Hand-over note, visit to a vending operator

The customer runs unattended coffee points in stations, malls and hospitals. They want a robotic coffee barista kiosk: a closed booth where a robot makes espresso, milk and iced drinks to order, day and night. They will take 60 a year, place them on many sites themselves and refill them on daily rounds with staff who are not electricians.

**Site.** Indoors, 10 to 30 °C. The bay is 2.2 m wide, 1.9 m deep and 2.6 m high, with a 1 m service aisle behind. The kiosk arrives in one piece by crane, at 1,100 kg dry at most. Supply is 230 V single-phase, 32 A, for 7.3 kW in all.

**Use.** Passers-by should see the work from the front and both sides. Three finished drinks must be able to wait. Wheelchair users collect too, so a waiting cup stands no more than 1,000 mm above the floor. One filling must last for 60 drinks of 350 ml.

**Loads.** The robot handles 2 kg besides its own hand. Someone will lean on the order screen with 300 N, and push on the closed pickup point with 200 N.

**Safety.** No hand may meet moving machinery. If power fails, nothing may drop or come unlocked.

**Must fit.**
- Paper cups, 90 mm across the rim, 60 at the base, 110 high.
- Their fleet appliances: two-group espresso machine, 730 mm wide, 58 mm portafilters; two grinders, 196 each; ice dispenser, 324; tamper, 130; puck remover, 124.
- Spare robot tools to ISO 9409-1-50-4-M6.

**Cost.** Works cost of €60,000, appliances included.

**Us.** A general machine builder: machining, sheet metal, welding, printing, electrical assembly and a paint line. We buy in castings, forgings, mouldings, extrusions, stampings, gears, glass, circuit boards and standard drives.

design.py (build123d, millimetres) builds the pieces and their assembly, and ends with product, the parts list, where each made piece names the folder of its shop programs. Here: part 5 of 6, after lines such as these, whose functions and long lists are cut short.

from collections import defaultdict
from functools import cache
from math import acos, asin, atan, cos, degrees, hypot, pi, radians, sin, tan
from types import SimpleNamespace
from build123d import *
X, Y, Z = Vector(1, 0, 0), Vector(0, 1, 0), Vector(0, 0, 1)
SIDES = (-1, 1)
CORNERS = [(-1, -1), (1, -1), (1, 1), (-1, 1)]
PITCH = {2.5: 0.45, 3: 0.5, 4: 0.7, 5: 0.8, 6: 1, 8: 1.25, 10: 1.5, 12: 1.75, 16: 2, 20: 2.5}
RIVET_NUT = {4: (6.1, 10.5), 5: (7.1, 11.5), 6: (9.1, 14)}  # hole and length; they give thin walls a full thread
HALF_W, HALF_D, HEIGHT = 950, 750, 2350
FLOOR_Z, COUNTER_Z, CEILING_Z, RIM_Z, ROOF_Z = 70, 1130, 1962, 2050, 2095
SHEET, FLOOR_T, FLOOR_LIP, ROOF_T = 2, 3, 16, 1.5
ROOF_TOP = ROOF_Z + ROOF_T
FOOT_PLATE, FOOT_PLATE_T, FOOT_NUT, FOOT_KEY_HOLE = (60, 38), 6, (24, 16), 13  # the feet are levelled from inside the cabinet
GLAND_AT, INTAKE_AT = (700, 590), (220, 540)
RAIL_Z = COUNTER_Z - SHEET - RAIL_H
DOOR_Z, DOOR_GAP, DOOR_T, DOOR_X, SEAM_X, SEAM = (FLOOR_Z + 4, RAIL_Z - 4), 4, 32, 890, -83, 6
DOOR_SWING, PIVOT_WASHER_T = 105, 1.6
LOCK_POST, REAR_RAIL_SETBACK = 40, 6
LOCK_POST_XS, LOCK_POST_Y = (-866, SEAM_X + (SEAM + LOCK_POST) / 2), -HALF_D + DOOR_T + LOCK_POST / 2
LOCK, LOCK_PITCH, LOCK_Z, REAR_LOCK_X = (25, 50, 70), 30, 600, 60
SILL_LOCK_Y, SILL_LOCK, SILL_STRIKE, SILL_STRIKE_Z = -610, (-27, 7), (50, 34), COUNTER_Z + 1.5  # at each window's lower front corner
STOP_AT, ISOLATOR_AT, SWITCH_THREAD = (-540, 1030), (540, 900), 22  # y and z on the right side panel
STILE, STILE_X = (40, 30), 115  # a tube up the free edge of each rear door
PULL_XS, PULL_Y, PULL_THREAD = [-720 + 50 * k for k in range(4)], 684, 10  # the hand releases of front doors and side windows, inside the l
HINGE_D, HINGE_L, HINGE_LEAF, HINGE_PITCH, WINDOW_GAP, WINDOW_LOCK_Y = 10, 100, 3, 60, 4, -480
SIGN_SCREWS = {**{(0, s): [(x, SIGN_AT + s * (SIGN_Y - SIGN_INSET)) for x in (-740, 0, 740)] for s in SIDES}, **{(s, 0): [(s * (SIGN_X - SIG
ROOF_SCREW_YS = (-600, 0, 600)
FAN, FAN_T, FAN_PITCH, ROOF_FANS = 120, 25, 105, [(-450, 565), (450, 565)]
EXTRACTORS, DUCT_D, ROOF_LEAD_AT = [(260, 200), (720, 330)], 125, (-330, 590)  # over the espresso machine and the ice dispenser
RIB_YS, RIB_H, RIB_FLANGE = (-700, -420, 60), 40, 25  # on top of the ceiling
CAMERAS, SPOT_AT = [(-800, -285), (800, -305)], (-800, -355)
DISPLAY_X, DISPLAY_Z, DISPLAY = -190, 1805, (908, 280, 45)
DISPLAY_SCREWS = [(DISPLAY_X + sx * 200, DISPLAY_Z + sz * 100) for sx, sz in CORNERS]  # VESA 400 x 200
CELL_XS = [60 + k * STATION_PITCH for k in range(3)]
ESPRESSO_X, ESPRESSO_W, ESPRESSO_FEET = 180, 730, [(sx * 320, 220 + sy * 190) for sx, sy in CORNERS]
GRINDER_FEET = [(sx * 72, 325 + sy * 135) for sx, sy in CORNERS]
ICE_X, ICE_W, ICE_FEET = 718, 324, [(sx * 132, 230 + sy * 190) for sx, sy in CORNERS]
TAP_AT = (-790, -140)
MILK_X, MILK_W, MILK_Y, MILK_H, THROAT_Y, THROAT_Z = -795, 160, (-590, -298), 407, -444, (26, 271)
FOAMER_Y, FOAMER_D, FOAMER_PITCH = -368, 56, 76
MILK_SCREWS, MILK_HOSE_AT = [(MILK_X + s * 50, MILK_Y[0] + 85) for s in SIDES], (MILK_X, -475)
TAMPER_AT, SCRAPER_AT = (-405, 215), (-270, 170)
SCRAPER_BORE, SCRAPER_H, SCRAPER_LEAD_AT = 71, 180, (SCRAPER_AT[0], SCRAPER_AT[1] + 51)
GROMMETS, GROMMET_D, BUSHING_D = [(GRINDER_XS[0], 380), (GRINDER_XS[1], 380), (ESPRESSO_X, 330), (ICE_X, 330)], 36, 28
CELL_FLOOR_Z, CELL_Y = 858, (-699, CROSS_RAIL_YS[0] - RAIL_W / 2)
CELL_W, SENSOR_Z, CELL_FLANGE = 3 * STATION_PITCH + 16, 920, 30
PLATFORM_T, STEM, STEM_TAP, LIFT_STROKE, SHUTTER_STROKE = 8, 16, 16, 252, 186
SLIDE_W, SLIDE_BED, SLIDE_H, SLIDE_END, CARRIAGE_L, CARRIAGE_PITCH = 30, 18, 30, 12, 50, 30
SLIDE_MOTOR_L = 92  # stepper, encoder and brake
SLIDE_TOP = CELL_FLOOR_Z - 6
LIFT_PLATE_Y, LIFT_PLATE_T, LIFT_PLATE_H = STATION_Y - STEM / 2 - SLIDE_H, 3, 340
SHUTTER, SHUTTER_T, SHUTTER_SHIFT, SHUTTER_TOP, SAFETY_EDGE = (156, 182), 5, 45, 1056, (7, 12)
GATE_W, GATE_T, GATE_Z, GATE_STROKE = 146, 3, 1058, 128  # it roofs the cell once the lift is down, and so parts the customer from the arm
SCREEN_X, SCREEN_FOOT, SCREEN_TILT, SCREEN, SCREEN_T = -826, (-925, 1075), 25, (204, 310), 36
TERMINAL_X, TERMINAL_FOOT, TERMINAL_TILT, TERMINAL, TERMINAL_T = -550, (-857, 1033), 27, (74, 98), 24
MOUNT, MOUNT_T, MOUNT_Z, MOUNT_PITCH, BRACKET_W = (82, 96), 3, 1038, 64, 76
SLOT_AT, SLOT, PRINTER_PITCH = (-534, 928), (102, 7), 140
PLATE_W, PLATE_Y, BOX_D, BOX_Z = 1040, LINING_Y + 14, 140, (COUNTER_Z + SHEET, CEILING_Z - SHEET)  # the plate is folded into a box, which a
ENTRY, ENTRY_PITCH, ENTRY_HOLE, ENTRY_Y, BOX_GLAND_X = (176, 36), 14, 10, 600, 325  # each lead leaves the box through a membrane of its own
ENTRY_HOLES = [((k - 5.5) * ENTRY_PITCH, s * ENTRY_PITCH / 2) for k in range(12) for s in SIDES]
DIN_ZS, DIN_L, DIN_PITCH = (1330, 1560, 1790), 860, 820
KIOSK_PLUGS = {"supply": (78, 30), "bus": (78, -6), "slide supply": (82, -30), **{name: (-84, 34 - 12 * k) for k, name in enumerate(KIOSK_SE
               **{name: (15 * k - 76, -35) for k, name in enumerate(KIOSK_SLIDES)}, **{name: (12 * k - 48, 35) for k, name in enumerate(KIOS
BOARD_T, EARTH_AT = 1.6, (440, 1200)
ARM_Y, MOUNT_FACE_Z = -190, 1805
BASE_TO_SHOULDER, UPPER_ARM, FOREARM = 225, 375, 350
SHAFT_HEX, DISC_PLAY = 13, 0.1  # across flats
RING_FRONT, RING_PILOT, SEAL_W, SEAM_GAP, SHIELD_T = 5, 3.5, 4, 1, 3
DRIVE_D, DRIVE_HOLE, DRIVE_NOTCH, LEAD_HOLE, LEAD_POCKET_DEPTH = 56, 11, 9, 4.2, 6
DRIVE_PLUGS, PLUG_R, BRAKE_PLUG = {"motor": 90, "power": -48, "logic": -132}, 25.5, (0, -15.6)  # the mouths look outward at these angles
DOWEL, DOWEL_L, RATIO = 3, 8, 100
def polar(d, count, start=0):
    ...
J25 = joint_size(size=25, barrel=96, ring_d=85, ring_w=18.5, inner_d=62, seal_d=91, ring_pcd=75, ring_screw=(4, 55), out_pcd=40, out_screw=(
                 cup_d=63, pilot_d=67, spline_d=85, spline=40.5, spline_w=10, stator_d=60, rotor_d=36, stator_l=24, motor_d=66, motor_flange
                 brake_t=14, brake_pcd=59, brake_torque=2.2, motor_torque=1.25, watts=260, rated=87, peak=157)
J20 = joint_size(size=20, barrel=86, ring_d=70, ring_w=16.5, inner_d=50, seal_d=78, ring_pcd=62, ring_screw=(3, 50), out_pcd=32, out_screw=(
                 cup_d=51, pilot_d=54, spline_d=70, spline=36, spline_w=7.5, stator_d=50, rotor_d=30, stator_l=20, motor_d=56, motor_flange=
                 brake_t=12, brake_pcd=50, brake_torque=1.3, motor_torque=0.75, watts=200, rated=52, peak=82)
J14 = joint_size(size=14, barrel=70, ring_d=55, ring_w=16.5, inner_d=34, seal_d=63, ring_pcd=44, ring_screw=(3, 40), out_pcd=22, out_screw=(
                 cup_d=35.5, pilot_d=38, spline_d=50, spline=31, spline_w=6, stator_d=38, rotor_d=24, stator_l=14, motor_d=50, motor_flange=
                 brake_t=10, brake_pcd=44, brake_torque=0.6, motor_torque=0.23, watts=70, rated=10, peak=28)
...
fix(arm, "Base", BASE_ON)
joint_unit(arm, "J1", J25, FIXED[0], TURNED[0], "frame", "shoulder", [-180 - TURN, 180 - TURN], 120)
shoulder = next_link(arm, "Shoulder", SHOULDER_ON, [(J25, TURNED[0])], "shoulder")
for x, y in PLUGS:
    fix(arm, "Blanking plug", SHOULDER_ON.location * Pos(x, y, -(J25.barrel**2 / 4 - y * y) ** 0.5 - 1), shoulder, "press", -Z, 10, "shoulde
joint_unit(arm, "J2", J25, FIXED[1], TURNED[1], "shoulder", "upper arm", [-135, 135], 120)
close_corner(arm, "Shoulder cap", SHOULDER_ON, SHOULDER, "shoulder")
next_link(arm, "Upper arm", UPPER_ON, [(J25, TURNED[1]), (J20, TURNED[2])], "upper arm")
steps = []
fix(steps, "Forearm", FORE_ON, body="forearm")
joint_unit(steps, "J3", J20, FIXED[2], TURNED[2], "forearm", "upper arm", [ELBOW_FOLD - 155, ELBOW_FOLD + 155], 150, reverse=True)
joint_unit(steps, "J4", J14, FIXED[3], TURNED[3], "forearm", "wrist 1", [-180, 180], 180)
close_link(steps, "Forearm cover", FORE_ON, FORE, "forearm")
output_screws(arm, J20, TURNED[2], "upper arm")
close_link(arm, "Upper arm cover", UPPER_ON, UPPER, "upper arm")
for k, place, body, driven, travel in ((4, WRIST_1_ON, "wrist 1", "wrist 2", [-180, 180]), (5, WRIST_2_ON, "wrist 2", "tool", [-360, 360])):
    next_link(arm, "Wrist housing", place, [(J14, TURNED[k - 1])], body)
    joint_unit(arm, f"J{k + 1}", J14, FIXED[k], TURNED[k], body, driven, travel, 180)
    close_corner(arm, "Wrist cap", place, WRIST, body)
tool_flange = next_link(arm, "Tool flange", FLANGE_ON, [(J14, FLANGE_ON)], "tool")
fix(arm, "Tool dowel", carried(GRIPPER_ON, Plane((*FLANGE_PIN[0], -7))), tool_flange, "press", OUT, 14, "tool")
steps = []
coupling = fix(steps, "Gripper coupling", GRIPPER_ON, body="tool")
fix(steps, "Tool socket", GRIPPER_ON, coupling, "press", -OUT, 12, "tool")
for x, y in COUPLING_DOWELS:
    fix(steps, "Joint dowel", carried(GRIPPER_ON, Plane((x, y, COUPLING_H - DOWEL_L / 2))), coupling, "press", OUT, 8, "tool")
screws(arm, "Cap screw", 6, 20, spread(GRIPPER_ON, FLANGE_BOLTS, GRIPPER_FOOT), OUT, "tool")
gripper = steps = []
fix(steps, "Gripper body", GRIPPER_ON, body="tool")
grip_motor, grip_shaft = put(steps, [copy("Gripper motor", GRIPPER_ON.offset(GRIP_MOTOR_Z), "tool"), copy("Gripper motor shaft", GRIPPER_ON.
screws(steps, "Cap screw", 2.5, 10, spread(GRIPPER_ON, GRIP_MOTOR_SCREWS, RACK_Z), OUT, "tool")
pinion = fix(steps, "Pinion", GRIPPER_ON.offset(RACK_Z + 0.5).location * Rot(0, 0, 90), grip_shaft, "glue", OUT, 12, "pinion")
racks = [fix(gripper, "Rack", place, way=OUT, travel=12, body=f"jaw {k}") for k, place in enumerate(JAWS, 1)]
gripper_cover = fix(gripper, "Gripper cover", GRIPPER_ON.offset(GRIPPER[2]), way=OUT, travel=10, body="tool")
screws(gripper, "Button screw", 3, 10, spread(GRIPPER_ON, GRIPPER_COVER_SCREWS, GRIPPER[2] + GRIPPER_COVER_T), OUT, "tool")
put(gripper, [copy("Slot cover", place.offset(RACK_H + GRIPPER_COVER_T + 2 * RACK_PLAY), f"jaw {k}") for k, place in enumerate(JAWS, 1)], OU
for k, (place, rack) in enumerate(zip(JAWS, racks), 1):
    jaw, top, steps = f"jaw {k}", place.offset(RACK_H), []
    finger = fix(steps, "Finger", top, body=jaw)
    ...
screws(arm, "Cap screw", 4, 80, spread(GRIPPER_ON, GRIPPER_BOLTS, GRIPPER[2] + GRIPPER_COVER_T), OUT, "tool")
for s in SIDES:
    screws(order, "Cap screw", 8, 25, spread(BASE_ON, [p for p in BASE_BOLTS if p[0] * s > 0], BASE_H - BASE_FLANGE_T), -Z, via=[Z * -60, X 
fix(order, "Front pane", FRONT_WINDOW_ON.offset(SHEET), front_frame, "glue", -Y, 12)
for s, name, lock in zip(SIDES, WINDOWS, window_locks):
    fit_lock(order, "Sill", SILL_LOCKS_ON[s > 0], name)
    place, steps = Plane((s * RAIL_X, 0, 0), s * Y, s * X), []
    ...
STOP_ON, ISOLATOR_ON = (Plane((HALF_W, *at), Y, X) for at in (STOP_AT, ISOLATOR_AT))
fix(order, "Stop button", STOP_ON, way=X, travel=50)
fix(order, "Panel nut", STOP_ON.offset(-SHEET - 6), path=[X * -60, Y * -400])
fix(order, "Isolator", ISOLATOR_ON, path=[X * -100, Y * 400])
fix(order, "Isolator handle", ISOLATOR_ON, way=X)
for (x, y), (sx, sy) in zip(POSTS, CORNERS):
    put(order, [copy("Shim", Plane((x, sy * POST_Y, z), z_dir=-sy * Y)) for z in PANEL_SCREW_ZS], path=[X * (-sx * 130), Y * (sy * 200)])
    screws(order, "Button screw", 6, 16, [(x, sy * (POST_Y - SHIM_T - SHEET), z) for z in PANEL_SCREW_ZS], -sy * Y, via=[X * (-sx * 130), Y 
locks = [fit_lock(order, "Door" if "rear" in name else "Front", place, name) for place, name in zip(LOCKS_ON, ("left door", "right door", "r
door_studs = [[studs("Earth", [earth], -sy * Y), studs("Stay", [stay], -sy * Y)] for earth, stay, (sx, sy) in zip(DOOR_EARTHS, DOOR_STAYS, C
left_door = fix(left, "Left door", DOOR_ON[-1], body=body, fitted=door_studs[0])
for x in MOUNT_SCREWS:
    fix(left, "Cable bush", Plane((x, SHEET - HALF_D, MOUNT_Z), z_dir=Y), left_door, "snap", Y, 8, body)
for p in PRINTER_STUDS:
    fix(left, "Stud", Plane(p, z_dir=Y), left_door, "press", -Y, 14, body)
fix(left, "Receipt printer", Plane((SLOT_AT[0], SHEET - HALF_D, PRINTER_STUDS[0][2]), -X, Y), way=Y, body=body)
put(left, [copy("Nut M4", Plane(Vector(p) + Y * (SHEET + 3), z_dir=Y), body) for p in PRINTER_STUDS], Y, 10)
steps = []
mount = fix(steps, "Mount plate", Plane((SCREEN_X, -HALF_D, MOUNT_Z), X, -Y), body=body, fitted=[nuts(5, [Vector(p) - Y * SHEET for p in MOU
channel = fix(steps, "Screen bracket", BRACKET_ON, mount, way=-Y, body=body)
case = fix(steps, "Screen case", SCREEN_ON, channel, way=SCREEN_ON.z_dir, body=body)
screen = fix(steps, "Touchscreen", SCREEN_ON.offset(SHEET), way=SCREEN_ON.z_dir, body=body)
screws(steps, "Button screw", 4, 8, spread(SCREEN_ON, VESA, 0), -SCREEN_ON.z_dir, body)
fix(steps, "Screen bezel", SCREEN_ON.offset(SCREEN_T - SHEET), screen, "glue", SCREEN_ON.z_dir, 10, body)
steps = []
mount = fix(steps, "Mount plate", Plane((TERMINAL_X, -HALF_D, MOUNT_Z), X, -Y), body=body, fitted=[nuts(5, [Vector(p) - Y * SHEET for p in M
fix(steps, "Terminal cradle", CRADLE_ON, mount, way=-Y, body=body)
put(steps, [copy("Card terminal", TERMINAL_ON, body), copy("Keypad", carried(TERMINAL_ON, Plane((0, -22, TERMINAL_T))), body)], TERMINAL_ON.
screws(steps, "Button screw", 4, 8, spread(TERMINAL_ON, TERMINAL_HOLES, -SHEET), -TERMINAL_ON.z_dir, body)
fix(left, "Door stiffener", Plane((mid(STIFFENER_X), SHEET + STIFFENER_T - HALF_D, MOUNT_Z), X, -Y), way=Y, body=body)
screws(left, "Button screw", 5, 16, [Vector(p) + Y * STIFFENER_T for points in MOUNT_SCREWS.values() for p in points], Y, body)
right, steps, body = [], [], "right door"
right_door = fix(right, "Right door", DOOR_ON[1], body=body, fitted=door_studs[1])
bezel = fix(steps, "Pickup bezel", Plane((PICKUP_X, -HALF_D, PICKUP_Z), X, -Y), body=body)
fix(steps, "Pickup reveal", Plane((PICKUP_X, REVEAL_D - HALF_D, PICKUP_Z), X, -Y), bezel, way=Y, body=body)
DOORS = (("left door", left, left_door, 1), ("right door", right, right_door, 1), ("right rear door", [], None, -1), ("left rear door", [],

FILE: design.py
for (name, steps, leaf, turn), (x, y), (sx, sy), lock, place, stay, fitted in zip(DOORS, PIVOTS, CORNERS, locks, LOCKS_ON, zip(DOOR_STAYS, FRAME_STAYS), door_studs):
    top = RIM_Z if sy > 0 else RAIL_Z
    put(order, copy("Thrust washer", Pos(x, y, FLOOR_Z)), sy * Y)
    if not leaf:
        leaf = fix(steps, "Rear door", REAR_DOOR_ON[sx], body=name, fitted=fitted)
        fix(steps, "Door stile", Plane((sx * STILE_X, HALF_D - SHEET - STILE[1] / 2, mid(REAR_DOOR_Z)), Z, Y), leaf, way=-Y, body=name)
    fit_strike(steps, "Door", place, leaf, name)
    hang(name, steps, sy * Y, 160, [x, y, FLOOR_Z], Z * turn, DOOR_SWING)
    for z, way in ((FLOOR_Z, Z), (top, -Z)):
        via = [Y * -100, Z * (2000 - z - 20 * way.Z), X * (-sx * 150), Z * 400] if sy > 0 else [Y * 80, Z * (300 - z), X * 200, Y * -300] if sx < 0 else [Y * 100, Z * (900 - z), X * -40, Y * 1500]
        if z == FLOOR_Z:
            put(order, copy("Pivot washer", Pos(x, y, DOOR_Z[0] + SHEET)), path=[way * 20, *via])
        put(order, copy("Pivot screw", Plane((x, y, z), z_dir=way)), path=[way * 20, *via])
    stops.append({"joint": name, "at": 0, "between": [leaf, lock]})
    fit_stay("Door stay", name, stay, -sy * Y)
for (sx, sy), post in zip(CORNERS, posts):
    place = Plane((sx * HALF_W, sy * HALF_D, FLOOR_Z if sx == sy else RIM_Z), -sx * X, Z * (sx * sy))
    fix(order, "Corner cover", place, post, "glue", Vector(sx, sy, 0).normalized())

# ---- Roof sheet and sign box
steps = []
roof = fix(steps, "Roof sheet", Pos(0, 0, ROOF_Z), fitted=[nuts(4, level([p for row in (*SIGN_SCREWS.values(), *(moved(FAN_HOLES, at) for at in ROOF_FANS + EXTRACTORS)) for p in row], ROOF_TOP), Z)])
fix(steps, "Roof bush", Pos(*ROOF_LEAD_AT, ROOF_TOP), roof, "snap", travel=8)
put(steps, [copy("Fan", Pos(*at, ROOF_TOP)) for at in ROOF_FANS + EXTRACTORS])
screws(steps, "Cap screw", 4, 35, level([p for at in ROOF_FANS + EXTRACTORS for p in moved(FAN_HOLES, at)], ROOF_TOP + FAN_T), Z)
sign_sides = put(steps, [copy("Sign side", SIGN_SIDE_ON[s]) for s in SIDES])
for s in SIDES:
    fix(steps, "Sign front", SIGN_FRONT_ON[s], sign_sides, "glue", s * Y)
for (sx, sy), row in SIGN_SCREWS.items():
    screws(steps, "Button screw", 4, 12, level(row, SIGN_Z[0] + SHEET), Z, via=[Vector(sx, sy) * -30, Z * 260])
put(order, group("sign box", steps))
screws(order, "Button screw", 5, 16, [(s * RIM_X, y, ROOF_TOP) for s in SIDES for y in ROOF_SCREW_YS], Z)
put(order, [copy("Eye bolt", Pos(*at, ROOF_TOP)) for at in EYES], Z, 300)

# ---- Electrics
# 230 V, 32 A: floor gland, the enclosed isolator on the right side panel, and only then the switch box, so that nothing in the box is live with the isolator off. There: terminal block,
#   30 mA residual current device, and breakers for the 48 V supply (6 A), the 24 V supply with the display (6 A) and the refrigerator (6 A). Two mains contactors in series feed the
#   breakers of espresso machine (20 A), ice dispenser (6 A), grinders and tamper (10 A) and foamer (6 A): 7.3 kW in all.
#   Earth leads run from the terminal block to studs on the box, its lid, the counter and the floor, and on to each door and side panel.
# 48 V, 20 A (30 A for 4 s): through a 20 A breaker and two contactors in series to the shunt regulator, which takes what the arm feeds back in braking, and to the arm protector.
#   Its two electronic channels limit the current and trip below what the supply gives: 12 A for J1 and J2 (11 A at their ratings, 1.5 mm2), 10 A for J3 to J6 and the gripper
#   (9.4 A, 1 mm2 throughout, with a 2 A fuse in the lead to the tool socket). They also ramp the rail up after each reset, so the contactors close on no inrush; each drive board has
#   a suppressor diode. One bundle of loose PTFE cores runs through the joints, with 24 V for the logic and a CAN pair. Its lengths are joined by keyed bullet contacts that pass the
#   cable tubes, and each drive board hangs on a branch. Power and motor plugs have two 6.5 A contacts to a pole, for the stator's 6.2 A (11 A for a second).
#   Each board switches its brake. It reads the absolute angle from the nonius ring on the output, and commutates by the ring on the rotor. Every CAN node runs on a crystal.
# 24 V, 20 A: a 10 A breaker feeds the nine slides and the puck remover (with CAN) through the second poles of both contactors and the kiosk board's slide rail. Behind the battery
#   unit, a 6 A breaker feeds arm controller, computer, serial server, router, safety relay and, through a 1 A protector, the joints' logic; a 10 A breaker feeds the kiosk board.
#   The board switches eight locks, five fans, both pumps, the tap's valve and the spot lamp, and reads three cup sensors, the waste level switch and the leak sensor. Each of its
#   outlets has its own fuse, under the plug's 3 A. The computer feeds touchscreen, card terminal, printer and cameras.
# Commands: the computer starts, doses and reads espresso machine, both grinders, tamper, ice dispenser, foamer, refrigerator and syrup pump, each on a port of the serial server.
#   It never runs foamer and grinders together, which keeps the supply under 32 A.
# Stop circuit: the stop button, the contacts in the eight locks and the arm controller's zone monitor, in two channels, hold the safety relay. It lets the drives brake, then drops
#   all four contactors and watches their mirror contacts: all 17 drives and every appliance in the cell lose their power, and the spring brakes of arm and slides close.
#   Refrigerator, logic and encoders stay on.
# Pickup: the arm works on while a cell has its shutter or its gate shut, by their end switches; both open is a stop. Through each slide's torque-off input the relay lets a lift or
#   gate move only while its cell's shutter is shut, and a shutter only while its cell's gate is shut.
#   If both are ever found open, the arm stays stopped while the relay lets that shutter close, and the kiosk then starts again. A pressed safety edge stops its shutter.
# Cable ties and trunking are not drawn
WORLD = Plane.XY
free_entries = [place.from_local_coords((*p, 0)) for place in ENTRIES_ON for p in ENTRY_HOLES]


def leaving_the_box(points):
    """The first place under or over the switch box stands for the nearest free hole of its cable entries."""
    spots = [Vector(p) for p, way in points]
    k = next((k for k, p in enumerate(spots) if not BOX_Z[0] < p.Z < BOX_Z[1]), 0)
    if not k or spots[0].Y < PLATE_Y or abs(spots[0].X) > PLATE_W / 2 or spots[k].X == BOX_GLAND_X:
        return points
    hole, way = min(free_entries, key=lambda p: (p - spots[k]).length), Z if spots[k].Z > BOX_Z[1] else -Z
    free_entries.remove(hole)
    onward = spots[k + 1] - hole - Z * (spots[k + 1].Z - hole.Z)
    bend = [(hole + way * 35 + onward.normalized() * 30, onward)] if way == Z and onward.length > 100 else []
    return [*points[:k], (hole - way * 20, way), (hole + way * 15, way), *bend, *points[k + 1:]]


def fixed_lead(d, *points, finish="black rubber", onward=()):
    lead(d, *(("frame", WORLD, p, way) for p, way in leaving_the_box(points)), *onward, finish=finish)


def terminal_of(unit, end):
    """The top (1) or bottom (-1) of a unit on the rail: the copy named, or else the last."""
    name, _, number = unit.partition("-")
    w, h, d = SWITCHGEAR[name][:3]
    return (places[name][int(number or 0) - 1] * Pos(0, end * h / 2, 0.5 * d)).position


def bus_plug(j, plug, r=PLUG_R - 5):
    return Vector(*polar(2 * r, 1, DRIVE_PLUGS[plug])[0], j.board + BOARD_T)


def through_joint(k, j, d, housing, link, plug="logic"):
    """From the plug on the board, round into the cable tube and out at the driven link."""
    end = bus_plug(j, plug, 6 * d)
    centre = Z * end.Z
    return [(housing, FIXED[k], end, Z), (housing, FIXED[k], (end + centre) / 2 + Z * (3 * d), centre - end), (housing, FIXED[k], centre, -Z), (link, TURNED[k], (0, 0, 0), -Z)]


def into_corner(body, place, h):
    """From the neck, past the motor to the board."""
    x, top, r = h.front - h.j.board - BOARD_T, h.neck - h.j.plate, h.j.motor_d / 2
    return [(body, place, (0, 0, top + 1), -Z), (body, place, (x / 2, 5, (top + r) / 2 - 1), (-1, 0.3, -0.2)), (body, place, (x - 4, 10, 27), (-0.5, 0.2, -1)), (body, place, (x - 3, 12, 16), (0.3, 0, -1))]


DUCT_X, LANES, OVER_THE_BOX = -465, (1265, 1440, 1675, 1905), CEILING_Z + 5  # leads run in the lanes between the rows, and up the duct at their end
UP_THE_DUCT = ((DUCT_X, ENTRY_Y, 1330), Z), ((DUCT_X, ENTRY_Y, 1840), Z), ((-380, ENTRY_Y, OVER_THE_BOX), Z)
fixed_lead(6, (terminal_of("Arm protector", 1), Z), ((200, ENTRY_Y, LANES[3]), -X), ((-150, ENTRY_Y, LANES[3]), -X), ((-230, ENTRY_Y, OVER_THE_BOX), Z), ((-170, 530, 1995), (1, -1, 0)), ((0, 300, 2000), -Y), ((0, ARM_Y + 50, 2060), -Y), ((0, ARM_Y, 2005), -Z), ((0, ARM_Y, MOUNT_FACE_Z), -Z),
           (BASE_ON.from_local_coords(bus_plug(J25, "power")), -Z))
lead(4, *through_joint(0, J25, 4, "frame", "shoulder"), *into_corner("shoulder", SHOULDER_ON, SHOULDER))

lead(4, *through_joint(1, J25, 4, "shoulder", "upper arm"), ("upper arm", UPPER_ON, (0, 0, 30), -Z), ("upper arm", UPPER_ON, (25, 0, 12), X), ("upper arm", UPPER_ON, (UPPER_ARM / 2, 0, 22), X),
     ("upper arm", UPPER_ON, (UPPER_ARM - 25, 0, 12), X), ("upper arm", UPPER_ON, (UPPER_ARM, 0, 32), Z),
     *[(body, plane, p, -Vector(way)) for body, plane, p, way in through_joint(2, J20, 4, "forearm", "upper arm")[::-1]])
lead(3, ("forearm", FIXED[2], bus_plug(J20, "power") + Z * 2, X), ("forearm", FORE_ON, (70, 0, -14), X), ("forearm", FORE_ON, (FOREARM / 2, 0, -10), X), ("forearm", FORE_ON, (FOREARM - 70, 0, -14), X),
     ("forearm", FIXED[3], bus_plug(J14, "logic") + Z * 2, X))
lead(3, *through_joint(3, J14, 3, "forearm", "wrist 1", "power"), *into_corner("wrist 1", WRIST_1_ON, WRIST))
lead(3, *through_joint(4, J14, 3, "wrist 1", "wrist 2"), *into_corner("wrist 2", WRIST_2_ON, WRIST))
lead(3, *through_joint(5, J14, 3, "wrist 2", "tool"), ("tool", GRIPPER_ON, (0, 0, -GRIPPER_SPIGOT), Z))

BAY_Y, EARTH_LEAD = 610, "#9ab82a plastic"  # the cables drop through the gap between the counter and the rear rail
inlet = terminal_of("Terminal block", -1)
isolator = [ISOLATOR_ON.from_local_coords((0, 14 * s, -SHEET - 62)) for s in SIDES]
fixed_lead(14, ((*GLAND_AT, 25), Z), ((*GLAND_AT, 300), Z), ((GLAND_AT[0], 560, 760), Z), (isolator[0], X))
fixed_lead(14, (inlet, -Z), (BOX_GLAND_ON.origin + Z * 30, -Z), (BOX_GLAND_ON.origin - Z * 50, -Z), ((BOX_GLAND_X + 140, ENTRY_Y, 940), X), (isolator[1], X))
for a, b, end in (("Terminal block", "Residual current device", -1), ("Residual current device", "Breaker-1", 1), ("Breaker-3", "Mains contactor-1", 1), ("Mains contactor-1", "Mains contactor-2", -1),
                  ("Mains contactor-2", "Breaker-4", 1), *((f"Breaker-{k}", f"Breaker-{k + 1}", 1) for k in (1, 2, 4, 5, 6)), ("Supply 48 V", "DC breaker-1", 1),
                  ("DC breaker-1", "Contactor-1", -1), ("Contactor-1", "Contactor-2", 1), ("Contactor-2", "Shunt regulator", -1), ("Contactor-1", "Safety relay", -1),
                  ("Contactor-2", "Safety relay", 1), ("Supply 24 V", "Battery unit", 1), ("Battery unit", "DC breaker-2", -1), ("Battery unit", "DC breaker-3", 1),
                  ("Supply 24 V", "DC breaker-4", -1), ("DC breaker-4", "Contactor-1", 1),
                  ("Logic protector", "Arm protector", 1), ("Arm controller", "Arm protector", 1), ("Arm controller", "Computer", -1), ("Computer", "Router", 1)):
    p, q = terminal_of(a, end), terminal_of(b, end)
    fixed_lead(5, (p, Z * end), ((p + q) / 2 + Z * (end * 48), q - p), (q, -Z * end))
for a, b in (("Breaker-1", "Supply 48 V"), ("Breaker-2", "Supply 24 V"), ("Mains contactor-1", "Safety relay"), ("Mains contactor-2", "Safety relay"), ("Shunt regulator", "Arm protector"),
             ("Safety relay", "Arm controller"), ("DC breaker-2", "Logic protector"), ("DC breaker-2", "Arm controller"), ("DC breaker-2", "Router"), ("Safety relay", "Computer")):
    fixed_lead(5, (terminal_of(a, 1), Z), (terminal_of(b, -1), Z))
DOWN_THE_DUCT = (terminal_of("Computer", -1), -Z), ((-380, ENTRY_Y, LANES[2]), -X), ((DUCT_X, ENTRY_Y, DIN_ZS[1]), -Z)
fixed_lead(6, *DOWN_THE_DUCT, ((-380, ENTRY_Y, LANES[1]), X), (terminal_of("Serial server", 1), -Z))
GUARD = ((terminal_of("Safety relay", -1), -Z), ((-60, 625, 1400), -Z), ((-60, 625, LANES[0]), -Z))
fixed_lead(5, *GUARD, ((-60, BAY_Y, 1080), -Z), ((200, 590, 1010), X), ((820, 400, 1010), -Y), ((830, -440, STOP_AT[1] - 30), -Y), (STOP_ON.from_local_coords((0, 0, -45)), X))

fixed_lead(5, (inlet + X * 30, -Z), (EARTH_STUD + Y * 2 - X * 6, X), finish=EARTH_LEAD)
fixed_lead(4, (EARTH_STUD + Y * 12, Y), ((EARTH_STUD + LID_EARTH) / 2 + Z * 120, Y), (LID_EARTH - Y * 12, Y), finish=EARTH_LEAD)
fixed_lead(5, (inlet + X * 20, -Z), ((COUNTER_EARTH.X, BAY_Y, 1100), -Z), ((COUNTER_EARTH.X, 520, 1050), -Y), (COUNTER_EARTH - Z * 12, Z), finish=EARTH_LEAD)
fixed_lead(5, (inlet + X * 40, -Z), ((520, BAY_Y, 1080), -Z), (FLOOR_EARTHS[2] + Z * 12, -Z), finish=EARTH_LEAD)
for s, floor in zip(SIDES, FLOOR_EARTHS[:1:-1]):
    fixed_lead(4, (floor + Z * 12, Z), (PANEL_EARTHS[s] - X * (12 * s), s * X), finish=EARTH_LEAD)
for (name, *_), floor, earth, (sx, sy) in zip(DOORS, FLOOR_EARTHS, DOOR_EARTHS, CORNERS):
    inward = Y * (-12 * sy)
    lead(4, ("frame", WORLD, floor + Z * 12, Z), ("frame", WORLD, floor + Z * 200 + inward * 4, Z), (name, WORLD, earth + inward, sy * Y), finish=EARTH_LEAD)


def board_lead(d, plug, *points, guard=False):
    """From a plug of the kiosk board. guard: a second lead takes its contacts, and a slide's torque-off input, to the safety relay."""
    fixed_lead(d, (KIOSK_BOARD_ON.from_local_coords((*KIOSK_PLUGS[plug], BOARD_T)), Y), *points)
    if guard:
        fixed_lead(4, *GUARD, *points)


def down_the_bay(x, z):
    return ((x, BAY_Y, 1080), -Z), ((x, 400, z), -Y)


def over_the_ceiling(x, y):
    return ((0.8 * x, RIB_YS[2] + 10, 2030), (x, -1500, 0)), ((x, y + 60, 2020), -Y), ((x, y, CEILING_Z), -Z)


board_lead(5, "supply", ((-310, 590, 1330), Z), (terminal_of("DC breaker-3", -1), Z))
board_lead(5, "slide supply", ((-345, 620, 1260), Z), ((-300, 620, LANES[1]), X), ((60, 620, LANES[1]), X), (terminal_of("Contactor-2", -1) + X * 10, Z))
board_lead(4, "bus", UP_THE_DUCT[0], ((DUCT_X, ENTRY_Y, 1600), Z), ((-380, ENTRY_Y, LANES[2]), X), ((100, ENTRY_Y, LANES[2]), X), (terminal_of("Arm controller", -1) + X * 30, Z))
board_lead(4, "lamp", *UP_THE_DUCT, ((-480, 400, 1985), (-1, -2, 0)), *over_the_ceiling(*SPOT_AT))
for s, (x, y) in zip(SIDES, ROOF_FANS):
    board_lead(3, "fans", *UP_THE_DUCT, ((x - 30 * s, 620, 2000), s * X), ((x, y + 6.5, ROOF_Z - 30), Z), ((x, y + 6.5, ROOF_TOP), Z))
for x, y in EXTRACTORS:
    board_lead(3, "fans", *UP_THE_DUCT, ((*ROOF_LEAD_AT, ROOF_Z - 30), Z), ((*ROOF_LEAD_AT, ROOF_Z + 20), Z), ((x - 200, y + 100, ROOF_Z + 20), X), ((x - FAN / 2, y, ROOF_Z + 15), X))
board_lead(4, "puck remover", *down_the_bay(-250, 960), ((*SCRAPER_LEAD_AT, 1090), Z), ((*SCRAPER_LEAD_AT, COUNTER_Z), Z))
board_lead(4, "tap valve", ((-340, BAY_Y, 1080), -Z), ((-640, 300, 1000), -Y), ((-760, -40, 1060), -Y), (TAP_VALVE_AT + Vector(0, 17, -40), -Y))
board_lead(3, "waste level", ((-100, BAY_Y, 1080), -Z), ((600, 460, 700), X), (LEVEL_SWITCH_ON.origin + Z * 3, -Z))
board_lead(3, "leak", *down_the_bay(-110, 720), ((400, 40, 660), X), ((*LEAK_SENSOR_AT, 400), -Z), ((*LEAK_SENSOR_AT, FLOOR_Z + SHEET + 14), -Z))
board_lead(3, "fans", ((-190, BAY_Y, 1080), -Z), ((*INTAKE_AT, 300), -Z), ((*INTAKE_AT, FLOOR_Z + FAN_T), -Z))
board_lead(5, "water pump", *down_the_bay(-150, 700), ((WATER_PUMP_AT[0] - 80, WATER_PUMP_AT[1], 600), -Z), ((WATER_PUMP_AT[0] - 80, WATER_PUMP_AT[1], FLOOR_Z + SHEET + 130), -Z))
board_lead(5, "syrup pump", ((-330, BAY_Y, 1080), -Z), ((-520, 480, 500), -Z), ((SYRUP_PUMP_AT[0] + 150, SYRUP_PUMP_AT[1] + 40, FLOOR_Z + 110), -Z))


def release_cable(k, *points):
    """A Bowden cable from a pull to a lock. The pull turns to stay out, and a window's pull has one for each of its locks."""
    fixed_lead(5, (PULLS_ON[k].from_local_coords((0, 0, -34)), -Y), *((Vector(p) + Z * -7, way) for p, way in points[:-1]), points[-1], finish="#c0281e plastic")


for k, way in enumerate(([((-330, BAY_Y, 1080), -Z), ((-860, 450, 700), -Y)], [*down_the_bay(-162, 700), ((-162, -560, 540), -Y)])):
    x = LOCK_POST_XS[k] + (LOCK_POST + LOCK[0]) / 2
    way, end = [*way, ((x, -640, 500), -Y)], Vector(x, LOCK_POST_Y, LOCK_Z - LOCK[1] / 2)
    board_lead(4, "front locks", *way, (end, Z), guard=True)
    release_cable(k + 1, *way[1:], (end - Y * 10, Z))
for place in LOCKS_ON[2:]:
    x = place.origin.X
    board_lead(4, "rear locks", ((x, BAY_Y, 1080), -Z), ((x, 635, 1075), Y), ((x, 663, 1115), Z), (place.from_local_coords((LOCK[0] / 2, 0, -LOCK_POST / 2)), Y), guard=True)
for s, plug, place, pull in zip(SIDES, ("left locks", "right locks"), WINDOW_LOCKS_ON, (0, 3)):
    end, way = place.origin + Vector(0, LOCK[1] / 2, -LOCK[0] / 2), [((s * 780, 630, 1985), s * X), ((s * 906, 585, 2005), -Y), ((s * 906, 480, 2005), -Y), ((s * 906, -400, 2005), -Y)]
    across = [((s * 200 - 300, 630, 1995), s * X)]
    board_lead(4, plug, *UP_THE_DUCT, *across, *way, (end, -Y))
    fixed_lead(4, GUARD[0], ((-380, ENTRY_Y, LANES[1]), -X), *UP_THE_DUCT[1:], *across, *way, (end, -Y))
    release_cable(pull, *[((-400, 570, 1020), X), ((560, 570, 1020), X)] * (s > 0), ((s * 700, 580, 1180), Z), ((s * 700, 620, 1880), Z), *way, (end - X * (s * 8), -Y))
    end, way = Vector(s * (SILL_LOCK_X - 16), SILL_LOCK_Y + LOCK[1] / 2, RAIL_Z - LOCK[0] / 2), [((s * 500, 590, 1030), s * X), ((s * 885, 400, 1060), -Y), ((s * 900, -460, 1075), -Y)]
    board_lead(4, plug, ((-280, BAY_Y, 1080), -Z), *way, (end, -Y), guard=True)
    release_cable(pull, *way[s < 0:], (end + X * (s * 10), -Y))


def data_lead(port, *points, d=4):
    """From a port of the serial server."""
    start = terminal_of("Serial server", -1) + X * (16 * port - 56)
    fixed_lead(d, (start, -Z), ((start.X, BAY_Y + 15, 1110), -Z), *points, finish="grey plastic")


breaker = terminal_of("Breaker-2", -1)
for k, ((x, y), z) in enumerate(zip(GROMMETS, (28, 28, 55, 50))):
    feed, lane = terminal_of(f"Breaker-{(6, 6, 4, 5)[k]}", -1), 1060 - 14 * k
    fixed_lead(9, (feed, -Z), ((feed.X, BAY_Y, 1130), -Z), ((x, 540, lane), (x - feed.X, -120, 0)), ((x, y, 1105), Z), ((x, y, COUNTER_Z + z), Z))
    data_lead(k, ((x, 550, lane - 60), (x, -120, 0)), ((x, y + 9, 1090), Z), ((x, y + 9, COUNTER_Z + z), Z))
feed = terminal_of("Breaker-3", -1)
FRIDGE_BACK = Vector(FRIDGE_AT[0], FRIDGE_AT[1] + 249, 700)
fixed_lead(8, (feed, -Z), ((feed.X, BAY_Y, 1100), -Z), ((FRIDGE_BACK.X, 520, 900), -Y), (FRIDGE_BACK + Vector(0, 70, 20), -Y), (FRIDGE_BACK, -Y))
data_lead(4, ((FRIDGE_BACK.X - 30, 520, 880), -Y), (FRIDGE_BACK + Vector(-30, 70, 20), -Y), (FRIDGE_BACK - X * 30, -Y))
data_lead(5, ((-540, 480, 500), -Z), ((SYRUP_PUMP_AT[0] + 120, SYRUP_PUMP_AT[1] + 40, FLOOR_Z + 110), -Z))
FOAMER_INLET = Vector(MILK_X, FOAMER_Y - FOAMER_D / 2 + 1, COUNTER_Z + 325)


def up_to_the_foamer(dx, dy):
    x, y = MILK_HOSE_AT[0] + dx, MILK_HOSE_AT[1] + dy
    return ((x, y, 1080), Z), ((x, y, COUNTER_Z + 280), Z), (FOAMER_INLET + Vector(dx, 0, -dy), Y)


fixed_lead(7, (terminal_of("Breaker-7", -1), -Z), *down_the_bay(-180, 1010), ((-180, -100, 980), -Y), ((-500, -330, 960), -X), *up_to_the_foamer(4.5, 0))
fixed_lead(7, (terminal_of("Breaker-6", -1) + Y * 10, -Z), *down_the_bay(-190, 1040), ((-300, 280, 1040), -X), ((*TAMPER_AT, COUNTER_Z), Z))
data_lead(6, ((-200, 400, 1020), -Y), ((-300, 290, 1020), -X), ((TAMPER_AT[0], TAMPER_AT[1] + 8, COUNTER_Z), Z))
data_lead(7, ((-170, 400, 990), -Y), ((-170, -100, 960), -Y), ((-500, -320, 940), -X), *up_to_the_foamer(7, 6), d=3)
fixed_lead(6, (breaker + Y * 10, -Z), ((100, 610, LANES[0] - 25), -X), ((-380, 610, LANES[0]), -X), *UP_THE_DUCT[:2], ((-380, ENTRY_Y, LANES[3]), X), (Vector(DISPLAY_LEAD) + Vector(7, 40), -Y), (Vector(DISPLAY_LEAD) + X * 7, -Y))
for k, x in enumerate(CELL_XS):
    for name, way, shift, stroke, y in (("lift", 1, 0, LIFT_STROKE, LIFT_PLATE_Y + 15), ("shutter", -1, SHUTTER_SHIFT, SHUTTER_STROKE, LIFT_PLATE_Y - LIFT_PLATE_T - 15)):
        z = SLIDE_TOP - stroke - CARRIAGE_L - 2 * SLIDE_END - SLIDE_MOTOR_L
        board_lead(5, f"{name} {k + 1}", *down_the_bay(-130 + 12 * k + 3 * way, 760), ((x + shift, -560, 390), -Y), ((x + shift, y, z), Z), guard=True)
    board_lead(5, f"gate {k + 1}", *down_the_bay(-124 + 12 * k, 980), ((x, -140, 1020), -Y), ((x, GATE_Y + CARRIAGE_L / 2 + SLIDE_END + SLIDE_MOTOR_L, GATE_Z - SLIDE_H / 2), -Y), guard=True)
    # The safety edge's lead runs down the shutter behind the mullion, and hangs in a loop to the slide
    edge = [(f"shutter {k + 1}", WORLD, (x - SHUTTER[0] / 2 + 6, SHUTTER_Y - SHUTTER_T - 1.5, z), -Z) for z in (SHUTTER_TOP - 6, 900, 800)]
    lead(2, *edge, ("frame", WORLD, (*edge[0][2][:2], 490), -Z), ("frame", WORLD, (x - 30, SHUTTER_Y - 5, 440), X), ("frame", WORLD, (x + SHUTTER_SHIFT, LIFT_PLATE_Y - LIFT_PLATE_T - 22, SLIDE_TOP - SHUTTER_STROKE - CARRIAGE_L - 2 * SLIDE_END - SLIDE_MOTOR_L), Z))
    board_lead(3, f"cup {k + 1}", *down_the_bay(-90 + 6 * k, 940), ((x, CELL_Y[1] + 30, SENSOR_Z), -Y))
computer = terminal_of("Computer", 1)
fixed_lead(6, (computer, Z), (Vector(DISPLAY_LEAD) + Y * 40, -Y), (DISPLAY_LEAD, -Y))
for k, (x, y) in enumerate(CAMERAS):
    fixed_lead(4, (computer + X * (20 + 12 * k), Z), ((-150, ENTRY_Y, LANES[3]), -X), ((-230, ENTRY_Y, OVER_THE_BOX), Z), ((x / 3, 470, 1985), (x, -500, 0)), *over_the_ceiling(x, y))
# It hangs beside the left door's pivots, so that it twists as the door opens
DOOR_LOOP = [*DOWN_THE_DUCT, ((DUCT_X, ENTRY_Y, LANES[0]), -Z), ((-390, BAY_Y, 1080), -Z), ((-160, 400, 1000), -Y), ((-170, -640, 1060), -Y), ((-180, -690, 1000), -Z), ((-200, -660, 800), -Z)]
ON_THE_DOOR = [((-166, -708, 640), -Z), ((-220, -725, 590), -X), ((-276, -725, 850), Z)]
for way in [[((-440, -700, 1020), -X), ((x + 45, -690, MOUNT_Z), -X), ((x, -725, MOUNT_Z), -Y), ((x, MOUNT_Y, MOUNT_Z), -Y), (end, (0, -0.9, 0.42))]
            for x, end in ((SCREEN_X, SCREEN_ON.from_local_coords((*SCREEN_LEAD, SHEET))), (TERMINAL_X, TERMINAL_ON.origin))] + [[((SLOT_AT[0] + 58, -690, 920), -X)]]:
    fixed_lead(5, *DOOR_LOOP, onward=[("left door", WORLD, *place) for place in ON_THE_DOOR + way])

# Hoses: the pump holds the water under pressure for the inlet valves of espresso machine, ice dispenser, tap and refrigerator. Milk and syrups go to the foamer. After each drink the
# refrigerator's change-over valve flushes milk hose and foamer with water into the drip cup, so no milk stands outside the cold. Eight drains go to the waste tank
CLEAR_HOSE, WASTE_HOSE = "white plastic", "grey plastic"
pump_top = FLOOR_Z + SHEET + 130
for x, y in WATER_ATS:
    fixed_lead(8, ((x, y, FLOOR_Z + SHEET + 24), Z), ((x, y, 580), Z), (((x + WATER_PUMP_AT[0]) / 2, 70, 620), -Y), ((WATER_PUMP_AT[0] + (x - 185) / 5, WATER_PUMP_AT[1], pump_top), -Z), finish=CLEAR_HOSE)
for k, ((x, y), z) in enumerate(((GROMMETS[2], COUNTER_Z + 55), (GROMMETS[3], COUNTER_Z + 50), (TAP_AT, TAP_VALVE_AT.Z - 66))):
    shift = 10 * (k < 2)
    fixed_lead(8, ((WATER_PUMP_AT[0] - 20 + 20 * k, WATER_PUMP_AT[1] - 30, pump_top), Z), ((WATER_PUMP_AT[0], -80, 780), Z), ((x + shift, y, 1000 - 30 * (k == 2)), Z), ((x + shift, y, z), Z), finish=CLEAR_HOSE)
    if shift:
        into = Vector(WASTE_AT) + Vector(80 * k - 40, 70)
        fixed_lead(10, ((x - 9.6, y, z), -Z), ((x - 9.6, y, 1000), -Z), (into + Z * 560, -Z), (into + Z * 400, -Z), finish=WASTE_HOSE)
fixed_lead(8, ((WATER_PUMP_AT[0] - 50, WATER_PUMP_AT[1] - 30, pump_top), Z), ((60, -100, 520), -X), ((-380, -80, 540), -X), (FRIDGE_BACK + Vector(60, 0, -160), -Y), finish=CLEAR_HOSE)
for tail, shift, between in [(DRAINS_ON[0].origin - Z * 40, (70, -30), []), (BASIN_AT - Z * 40, (-70, 0), [((-540, BASIN_AT.Y, 890), (1, 0, -0.15)), ((400, -60, 730), (1, 0.3, -0.3))]),
                             (DRIP_CUP_AT - Z * 70, (-70, -40), [((-640, -300, 900), (1, 0.2, -0.15)), ((400, -120, 700), (1, 0.3, -0.3))]),
                             *((at - Z * 40, (40 * k - 50, -90), [((at.X + 40, -480, 690), (0.5, 1, -0.2))]) for k, at in enumerate(CELL_DRAINS))]:
    into = Vector(WASTE_AT) + Vector(shift)
    fixed_lead(24, (tail, -Z), *between, (into + Z * 520, -Z), (into + Z * 400, -Z), finish=WASTE_HOSE)
fixed_lead(8, ((FRIDGE_AT[0] - 190, MILK_HOSE_AT[1], FLOOR_Z + 680), Z), *up_to_the_foamer(-4, 0), finish=CLEAR_HOSE)
for (x, y), (sx, sy) in zip(SYRUP_ATS, CORNERS):
    fixed_lead(4, ((x, y, FLOOR_Z + 24), Z), ((x, y, 380), Z), ((x, y + 70, 420), Y), ((x, SYRUP_PUMP_AT[1], FLOOR_Z + 110), -Z), finish=CLEAR_HOSE)
    fixed_lead(4, ((x, SYRUP_PUMP_AT[1] + 30, FLOOR_Z + 110), Z), ((-830 + 3 * sx, 100, 850 + 3 * sy), -Y), ((-820 + 3 * sx, -380, 920 + 3 * sy), -Y), *up_to_the_foamer(2.2 * sx, 7.5 * sy), finish=CLEAR_HOSE)

# ======== Pieces

BLACK, CREAM, GRAPHITE, PALE, STEEL = "#1b1b1d paint", "#ded4c4 paint", "#3d3b40 paint", "#b9b9bb paint", "stainless steel"
S235, DC01, SS304, ALU, A356 = "mild steel S235", "steel DC01", "stainless steel 304", "aluminium 6061-T6", "aluminium A356"
MADE = [
    (S235, BLACK, ["Base rail", "Base cross", "Base cap", "Post bracket", "Foot plate", "Left floor pan", "Right floor pan", "Front post", "Rear post", "Post cap", "Lock post", "Front rail", "Rear rail", "Side rail", "Cell rail",
                   "Cross rail", "Lining rail", "Counter bearer", "Rim side", "Front rim", "Rear rim", "Rim cap", "Arm beam", "Arm plate", "Mount plate", "Door stiffener",
                   "Lifting plate", "Strike", "Sill strike", "Door rebate", "Release plate"]),
    (S235, CREAM, ["Door stile"]),
    (S235, "#3a3a3c paint", ["Sash stile", "Sash head", "Stay track"]),
    (DC01, BLACK, ["Long plinth cover", "Short plinth cover", "Roof sheet", "Pickup bezel", "Pickup reveal", "Screen bracket", "Screen case", "Terminal cradle"]),
    (DC01, "#3a3a3c paint", ["Front window frame", "Left window frame", "Right window frame"]),
    (DC01, "#77777a paint", ["Screen bezel"]),
    (DC01, CREAM, ["Side panel", "Right side panel", "Left door", "Right door", "Rear door"]),
    (DC01, "#c9c5b6 paint", ["Milk cheek", "Hatch cheek", "Milk hatch", "Milk hood", "Milk throat"]),
    (DC01, "#c4c4c6 paint", ["Ceiling", "Ceiling rib", "Lining"]),
    ("galvanised steel DX51D", "zinc steel", ["Electrical plate", "Box lid", "Lid lug"]),
    ("aluminium 5052-H32", CREAM, ["Sign front", "Sign side"]),
    ("aluminium 6063-T6", CREAM, ["Corner cover"]),
    (SS304, STEEL, ["Counter", "Drip well", "Rinse basin", "Cup pad", "Leak tray", "Cell tray", "Divider", "Shutter jamb", "Lift plate", "Stem", "Stem collar", "Gate", "Gate bracket", *(f"Cable tube {n}" for n in SIZES)]),
    ("phenolic laminate", "#7a4a2a plastic", ["Board carrier"]),
    ("acrylic", "clear", ["Shutter"]),
    (A356, GRAPHITE, ["Pedestal", "Base", "Shoulder", "Upper arm", "Forearm", "Wrist housing"]),
    ("PA12", PALE, ["Shoulder cap", "Upper arm cover", "Forearm cover", "Wrist cap"]),
    (ALU, "aluminium", [*(f"{name} {n}" for name in ("Shield", "Motor housing") for n in SIZES), "Tool flange", "Gripper coupling", "Gripper body", "Platform"]),
    (ALU, "#38383b paint", ["Finger"]),
    (SS304, STEEL, ["Gripper cover", "Window stay"]),
    ("acetal (POM)", "black plastic", ["Slot cover"]),
    ("alloy steel 42CrMo4", "steel", [f"Rotor shaft {n}" for n in SIZES]),
    ("stainless steel 303", STEEL, ["Pinion"]),
    ("phosphor bronze", "bronze", ["Rack"]),
    ("rubber EPDM", "black rubber", ["Finger pad"]),
    ("FR4", "green plastic", ["Drive board", "Kiosk board"]),
]
pieces = {name: {"folder": name.lower().replace(" ", "_"), "material": material, "finish": finish} for material, finish, names in MADE for name in names}


def tapped(d, points, a, b, plane=Plane.XY, male=False, pitch=None):
    return [{"male": male, "d": d, "pitch": pitch or PITCH[d], "from": plane.from_local_coords((x, y, a)), "to": plane.from_local_coords((x, y, b))} for x, y in points]


def buy(name, unit, grams, finish="black plastic", material="steel", **more):
    pieces[name] = {"bought": unit, "grams": grams, "finish": finish, "material": material, **more}

for name in places:
    if " screw M" in name:
        pieces[name] = {"bought": f"{'ISO4762' if name.startswith('Cap') else 'ISO7380'} {name.split()[-1]}"}
for name, unit in {"Joint dowel": "ISO2338 3x8", "Stack pin": "ISO2338 3x18", "Pivot washer": "ISO7089 M8", "Base dowel": "ISO2338 5x16", "Tool dowel": "ISO2338 6x12", "Nut M4": "ISO4032 M4", "Tap nut": "ISO4035 M12", "Stud": "STUD M4x12",
                   "Spacer": "STANDOFF M3x12", "Grip pin": "ISO2338 5x16", "Pull nut": "ISO4035 M10", "Sensor nut": "ISO4035 M12x1",
                   "Rotor bearing inner ring": "BEARING 6802", "Rotor bearing outer ring": "BEARING 6802"}.items():
    pieces[name] = {"bought": unit}
for name in ("Tap nut", "Sensor nut", "Grip pin", "Button screw M6x12", "Button screw M4x10"):  # A2, where drinks spill
    pieces[name].update(material=SS304, finish=STEEL)
pieces["Stud"].update(finish=CREAM)
for d, (hole, length) in RIVET_NUT.items():
    buy(f"Rivet nut M{d}", f"blind rivet nut M{d}, small countersunk head", d - 2.5, "zinc steel", threads=tapped(d, AXIS, 0, -length))
# A joint's rating is the lesser of its high-torque reducer's and of 70% of what motor and ratio give
for j, (bearing, reducer, motor, brake) in zip(SIZES.values(), ((620, 420, 390, 260), (380, 280, 200, 160), (230, 90, 85, 115))):
    n = j.size
    unit = f"crossed roller bearing for size {n}, {j.ring_d} x {j.ring_w}"
    buy(f"Output bearing {n} outer ring", unit, round(0.4 * bearing), "steel")
    buy(f"Output bearing {n} inner ring", unit, round(0.6 * bearing), "steel")
    unit = f"high-torque strain wave reducer set, size {n}, {RATIO}:1, {j.rated} N m"
    buy(f"Circular spline {n}", unit, round(0.4 * reducer), "steel")
    buy(f"Flexspline {n}", unit, round(0.25 * reducer), "steel", threads=tapped(j.out_screw[0], j.out_holes, j.ring_w, j.ring_w + j.boss) + tapped(2.5, j.keepers, j.ring_w, j.ring_w + j.boss))
    buy(f"Wave generator {n}", unit, round(0.35 * reducer), "steel")
    unit = f"frameless torque motor {j.stator_d} x {j.stator_l}, 48 V {j.watts} W, {j.motor_torque} N m"
    buy(f"Stator {n}", unit, round(0.72 * motor), "copper")
    buy(f"Rotor {n}", unit, round(0.28 * motor), "steel")
    buy(f"Output seal {n}", f"radial lip seal {j.ring_d} x {j.seal_d} x {SEAL_W}", 6, "black rubber", "rubber NBR")
    unit = f"spring-applied brake {j.motor_d} x {j.brake_t}, {j.brake_torque} N m, 48 V 6 W, for a {SHAFT_HEX} mm hexagon"
    buy(f"Brake {n}", unit, round(0.87 * brake), "blackened steel", threads=tapped(2.5, BOARD_HOLES, j.brake_t, j.brake_t - 5))
    buy(f"Brake disc {n}", unit, round(0.13 * brake), "steel")
buy("Motor encoder ring", "multi-pole magnetic encoder ring 13 x 36 on a steel cup", 12)
buy("Output encoder ring", "absolute magnetic nonius encoder ring 10 x 29, 32 pole pairs, 19 bit", 6)
buy("Wave washer", "wave washer 20 x 23.6, 1.5 high when free", 0.4, "steel", "spring steel")  # drawn flat, at its fitted height
buy("Tube bush", "plain polymer bush 10 x 11 x 6, bore 10.18 before pressing", 0.3, "white plastic", "acetal (POM)")
for name, grams in (("Shoulder cap", 1), ("Wrist cap", 1), ("Upper arm cover", 2), ("Forearm cover", 2)):
    buy(f"{name} gasket", "self-adhesive closed-cell EPDM foam strip", grams, "black rubber", "foam")
buy("Blanking plug", "blanking plug 10", 0.3, "dark grey plastic", "TPE")
buy("Gripper motor", "planetary gear motor 28, 48 V 15 W, 1.5 N m, with spring brake, encoder, CAN driver and contact pads", 220, "steel", threads=tapped(2.5, GRIP_MOTOR_SCREWS, 0, -6))
buy("Gripper motor shaft", pieces["Gripper motor"]["bought"], 6, "steel")
buy("Tool socket", "sealed six-pole spring contact socket 14", 3, material="PA6")
for name, stroke in (("Lift", LIFT_STROKE), ("Gate", GATE_STROKE), ("Shutter", SHUTTER_STROKE)):
    unit = f"lead screw slide actuator, stroke {stroke}, lead 8, with closed-loop stepper 24 V 20 W, 0.15 N m spring brake, torque-off input and two-channel end switch"
    buy(f"{name} slide", unit, 390 + 2 * stroke, "aluminium", "aluminium", threads=tapped(4, [(0, -drop) for drop in SLIDE_SCREWS[stroke]], 0, -9, FRONT))
    buy(f"{name} carriage", unit, 70, "blackened steel", "aluminium", threads=tapped(4, [(0, s * CARRIAGE_PITCH / 2) for s in SIDES], -SLIDE_H, 10.5 - SLIDE_H, FRONT))
buy("Safety edge", "pressure-sensitive safety edge 7 x 12", 12, "black rubber", "rubber EPDM")
ESPRESSO, GRINDER = "two-group tall-cup espresso machine 230 V 3500 W with serial port, thermostat and thermal fuse", "bean grinder 230 V 450 W with serial port"
buy("Espresso body", ESPRESSO, 48000, STEEL)
buy("Espresso plinth", ESPRESSO, 12000, BLACK, threads=tapped(6, ESPRESSO_FEET[::2], 0, 14))
buy("Espresso side", ESPRESSO, 2200, "#29292c paint")
buy("Group gasket", ESPRESSO, 12, "black rubber", "silicone")
buy("Espresso keys", ESPRESSO, 10, "white plastic", "plastic")
buy("Portafilter", "bottomless portafilter 58 mm with keyed square grip", 450, "chrome", SS304)
buy("Portafilter handle", pieces["Portafilter"]["bought"], 90, "#2b2b2d plastic", "plastic")
for name, grams in {"Espresso lever": 60, "Wand grip": 8, "Espresso gauge": 4, "Espresso switch": 20}.items():
    buy(name, ESPRESSO, grams, "#2b2b2d plastic", "plastic")
buy("Grinder body", GRINDER, 14000, "#0e0e10 paint", threads=tapped(6, GRINDER_FEET[::2], 0, 14))
buy("Grinder screen", GRINDER, 150, "#55555a plastic", "glass")
buy("Grinder spout", GRINDER, 200, STEEL)
buy("Hopper", GRINDER, 280, "clear", "copolyester")
buy("Hopper lid", GRINDER, 90, material="plastic")
buy("Ice dispenser", "ice and water dispenser 230 V 400 W with serial port", 42000, "#0e0e12 paint", threads=tapped(6, ICE_FEET[::2], 0, 14))
buy("Tamper", "automatic tamper 58 mm, 230 V 60 W with serial port", 4500, BLACK, threads=tapped(6, TAMPER_HOLES, 0, 14))
buy("Puck remover", "powered puck remover for 58 mm baskets, with sealed gear motor 24 V 20 W, 1 N m, and CAN driver", 1250, BLACK, threads=tapped(6, SCRAPER_HOLES, 0, 14))
buy("Puck blade", pieces["Puck remover"]["bought"], 60, STEEL, SS304)
buy("Milk foamer", "milk foamer head 230 V 800 W with pump, serial port, four syrup nozzles, plug-in inlets, thermostat and thermal fuse", 900, STEEL)
buy("Magazine", "sprung in-counter cup dispenser", 1100, STEEL)
buy("Cup stack", "75 paper cups, 350 ml", 800, "white paper", "card", prop=True)
buy("Tap base", "swan-neck rinsing tap", 250, threads=tapped(12, AXIS, 0, -22, male=True))
buy("Tap spout", pieces["Tap base"]["bought"], 90, "chrome")
buy("Tap valve", "coaxial solenoid valve for drinking water, normally closed, 24 V 6 W", 140, STEEL, SS304, threads=tapped(12, AXIS, 0, -12))
buy("Drip cup", "drip funnel 96 with hose tail", 110, STEEL, SS304)
buy("Menu display", "bar display 37 inch, 230 V 60 W", 6500, "#2c1d14 plastic", "plastic", threads=tapped(6, moved(DISPLAY_SCREWS, (-DISPLAY_X, -DISPLAY_Z)), 0, 12))
buy("Dome camera", "dome camera, USB 5 V 2 W", 300, "#2b2b2e plastic", "plastic", threads=tapped(4, CAMERA_HOLES, 0, -10))
buy("Spot lamp", "LED spot lamp 24 V 3 W", 120, GRAPHITE, "aluminium", threads=tapped(4, SPOT_HOLES, 0, -8))
buy("Touchscreen", "touchscreen 12.5 inch, 24 V 15 W", 1300, "#232325 plastic", "glass", threads=tapped(4, VESA, 0, 8))
buy("Card terminal", "card terminal with keypad, 24 V 5 W", 300, "#4b4b4e plastic", "plastic", threads=tapped(4, TERMINAL_HOLES, 0, 8))
buy("Keypad", pieces["Card terminal"]["bought"], 20, "white plastic", "plastic")
buy("Receipt printer", "kiosk receipt printer 80 mm, 24 V 40 W", 900, material="plastic")
buy("Front pane", "toughened glass 6 mm, 1772 x 922", 24500, "clear", "glass")
buy("Side pane", "toughened glass 6 mm, 1310 x 922", 18100, "clear", "glass")
for kind, unit, grams in (("Door", "key release", 450), ("Front", "cable release", 400), ("Window", "cable release, short case", 260), ("Sill", "cable release, long bolt", 240)):
    buy(f"{kind} lock", f"spring-locked solenoid bolt lock, 24 V 6 W to open, with two contacts and {unit}", grams, "zinc steel")
    buy(f"{kind} bolt", pieces[f"{kind} lock"]["bought"], 22 if kind == "Sill" else 10, STEEL, SS304)
buy("Eye bolt", "lifting eye bolt DIN 580 M20", 450, "zinc steel", threads=tapped(20, AXIS, 0, -30, male=True))
buy("Stop button", "emergency stop button 22 mm, two channels", 60, "#c0281e plastic", "PA6", threads=tapped(SWITCH_THREAD, AXIS, 0, -14, male=True, pitch=1))
buy("Panel nut", "lock nut M22 x 1", 4, material="PA6", threads=tapped(SWITCH_THREAD, AXIS, 0, 6, pitch=1))
buy("Isolator", "enclosed rotary isolator 40 A for a 22 mm panel hole", 220, "#c8c8c4 plastic", "PA6", threads=tapped(SWITCH_THREAD, AXIS, 10, -SHEET, male=True, pitch=1))
buy("Isolator handle", "padlockable isolator handle", 40, "#c0281e plastic", "PA6", threads=tapped(SWITCH_THREAD, AXIS, 0, 12, pitch=1))
buy("Hinge base", f"concealed hinge {HINGE_L} long", 130, BLACK)
buy("Hinge leaf", pieces["Hinge base"]["bought"], 60, BLACK)
buy("Pivot screw", "shoulder screw ISO 7379, 8 x 8, M6", 9, "steel", threads=tapped(6, AXIS, 0, -11, male=True))
buy("Thrust washer", "bronze thrust washer 8 x 18 x 4", 7, "bronze", "bronze")
buy("Levelling foot", "levelling foot M16 with a hexagon socket", 180, "zinc steel", threads=tapped(16, AXIS, 8, 45, male=True))
buy("Foot nut", "round weld nut M16", 32, "steel", threads=tapped(16, AXIS, 0, FOOT_NUT[1]))
buy("Earth stud", "weld stud M6 with earth lug and nut", 8, STEEL, SS304)
buy("Stay stud", "headed weld stud 8", 8, STEEL, SS304)
buy("Door stay", "braided UHMWPE cord 3 mm, 510 between its eyes", 4, material="cord")
buy("Release pull", "turn-to-lock release pull M10 for Bowden cables", 40, "#c0281e plastic", threads=tapped(PULL_THREAD, AXIS, 0, -14, male=True))
buy("Stay spacer", "nylon spacer 8.2 x 16 x 4.8", 1, "black plastic", "PA6")
buy("Shim", "shim pack 6.6 x 18, 1 to 3 thick to suit", 3, "zinc steel")
buy("Cable entry", "snap-in membrane cable entry plate IP54, 24 leads to 10 mm", 60, "grey plastic", "rubber EPDM")
buy("Roof bush", "grommet 28 for 1.5 mm sheet", 3, "black rubber", "rubber EPDM")
buy("Mains gland", "cable gland M25", 25, "grey plastic", "PA6", threads=tapped(25, AXIS, 0, -12, male=True, pitch=1.5))
buy("Gland nut", "lock nut M25 x 1.5", 6, "grey plastic", "PA6", threads=tapped(25, AXIS, 0, 6, pitch=1.5))
buy("Grommet", "grommet 36", 4, "black rubber", "rubber EPDM")
buy("Cable bush", "grommet 28", 3, "black rubber", "rubber EPDM")
for name, j in (("Lead bush", J25), ("Long lead bush", J14)):
    buy(name, f"cable bush 3 x {LEAD_HOLE}, {j.lead_bush} long", 0.1, "black rubber", "silicone")
buy("Strainer", "suction strainer with hose tail", 30, STEEL, SS304)
buy("Drain", "weld-on drain outlet 32", 130, STEEL, SS304)
buy("Duct", "round duct 125", 90, "grey plastic", "PVC")
buy("Level switch", "hook-on float switch 24 V", 30, "white plastic", "PP")
buy("Leak sensor", "water leak sensor 24 V", 40, "white plastic", "PP")
buy("Fan", "filter fan 120, 24 V 4 W", 180, material="plastic")
buy("Cup sensor", "optical sensor 24 V, 12 mm barrel", 25, "chrome", "brass", threads=tapped(12, AXIS, 0, -SHEET - 7, male=True, pitch=1))
buy("DIN rail", "top-hat rail 35 x 7.5", 290, "zinc steel")
buy("Milk refrigerator", "milk refrigerator 64 L, 230 V 90 W with rinse change-over valve and serial port", 24500, STEEL)
buy("Water bottle", "water bottle 19 L", 750, "#9fc4e0 plastic", "PET")
buy("Syrup bottle", "syrup bottle 750 ml", 450, "#7a4a20 plastic", "glass")
buy("Waste tank", "waste water bucket 25 L", 1300, "white plastic", "HDPE")
buy("Grounds bin", "grounds bin 25 L", 1400, "grey plastic", "PP")
buy("Water pump", "bottled water pump 24 V 40 W with pressure switch", 1800, "grey plastic", "plastic")
buy("Syrup pump", "four-channel peristaltic pump 24 V 40 W, each head dosed by serial port", 2600, "grey plastic", "plastic")
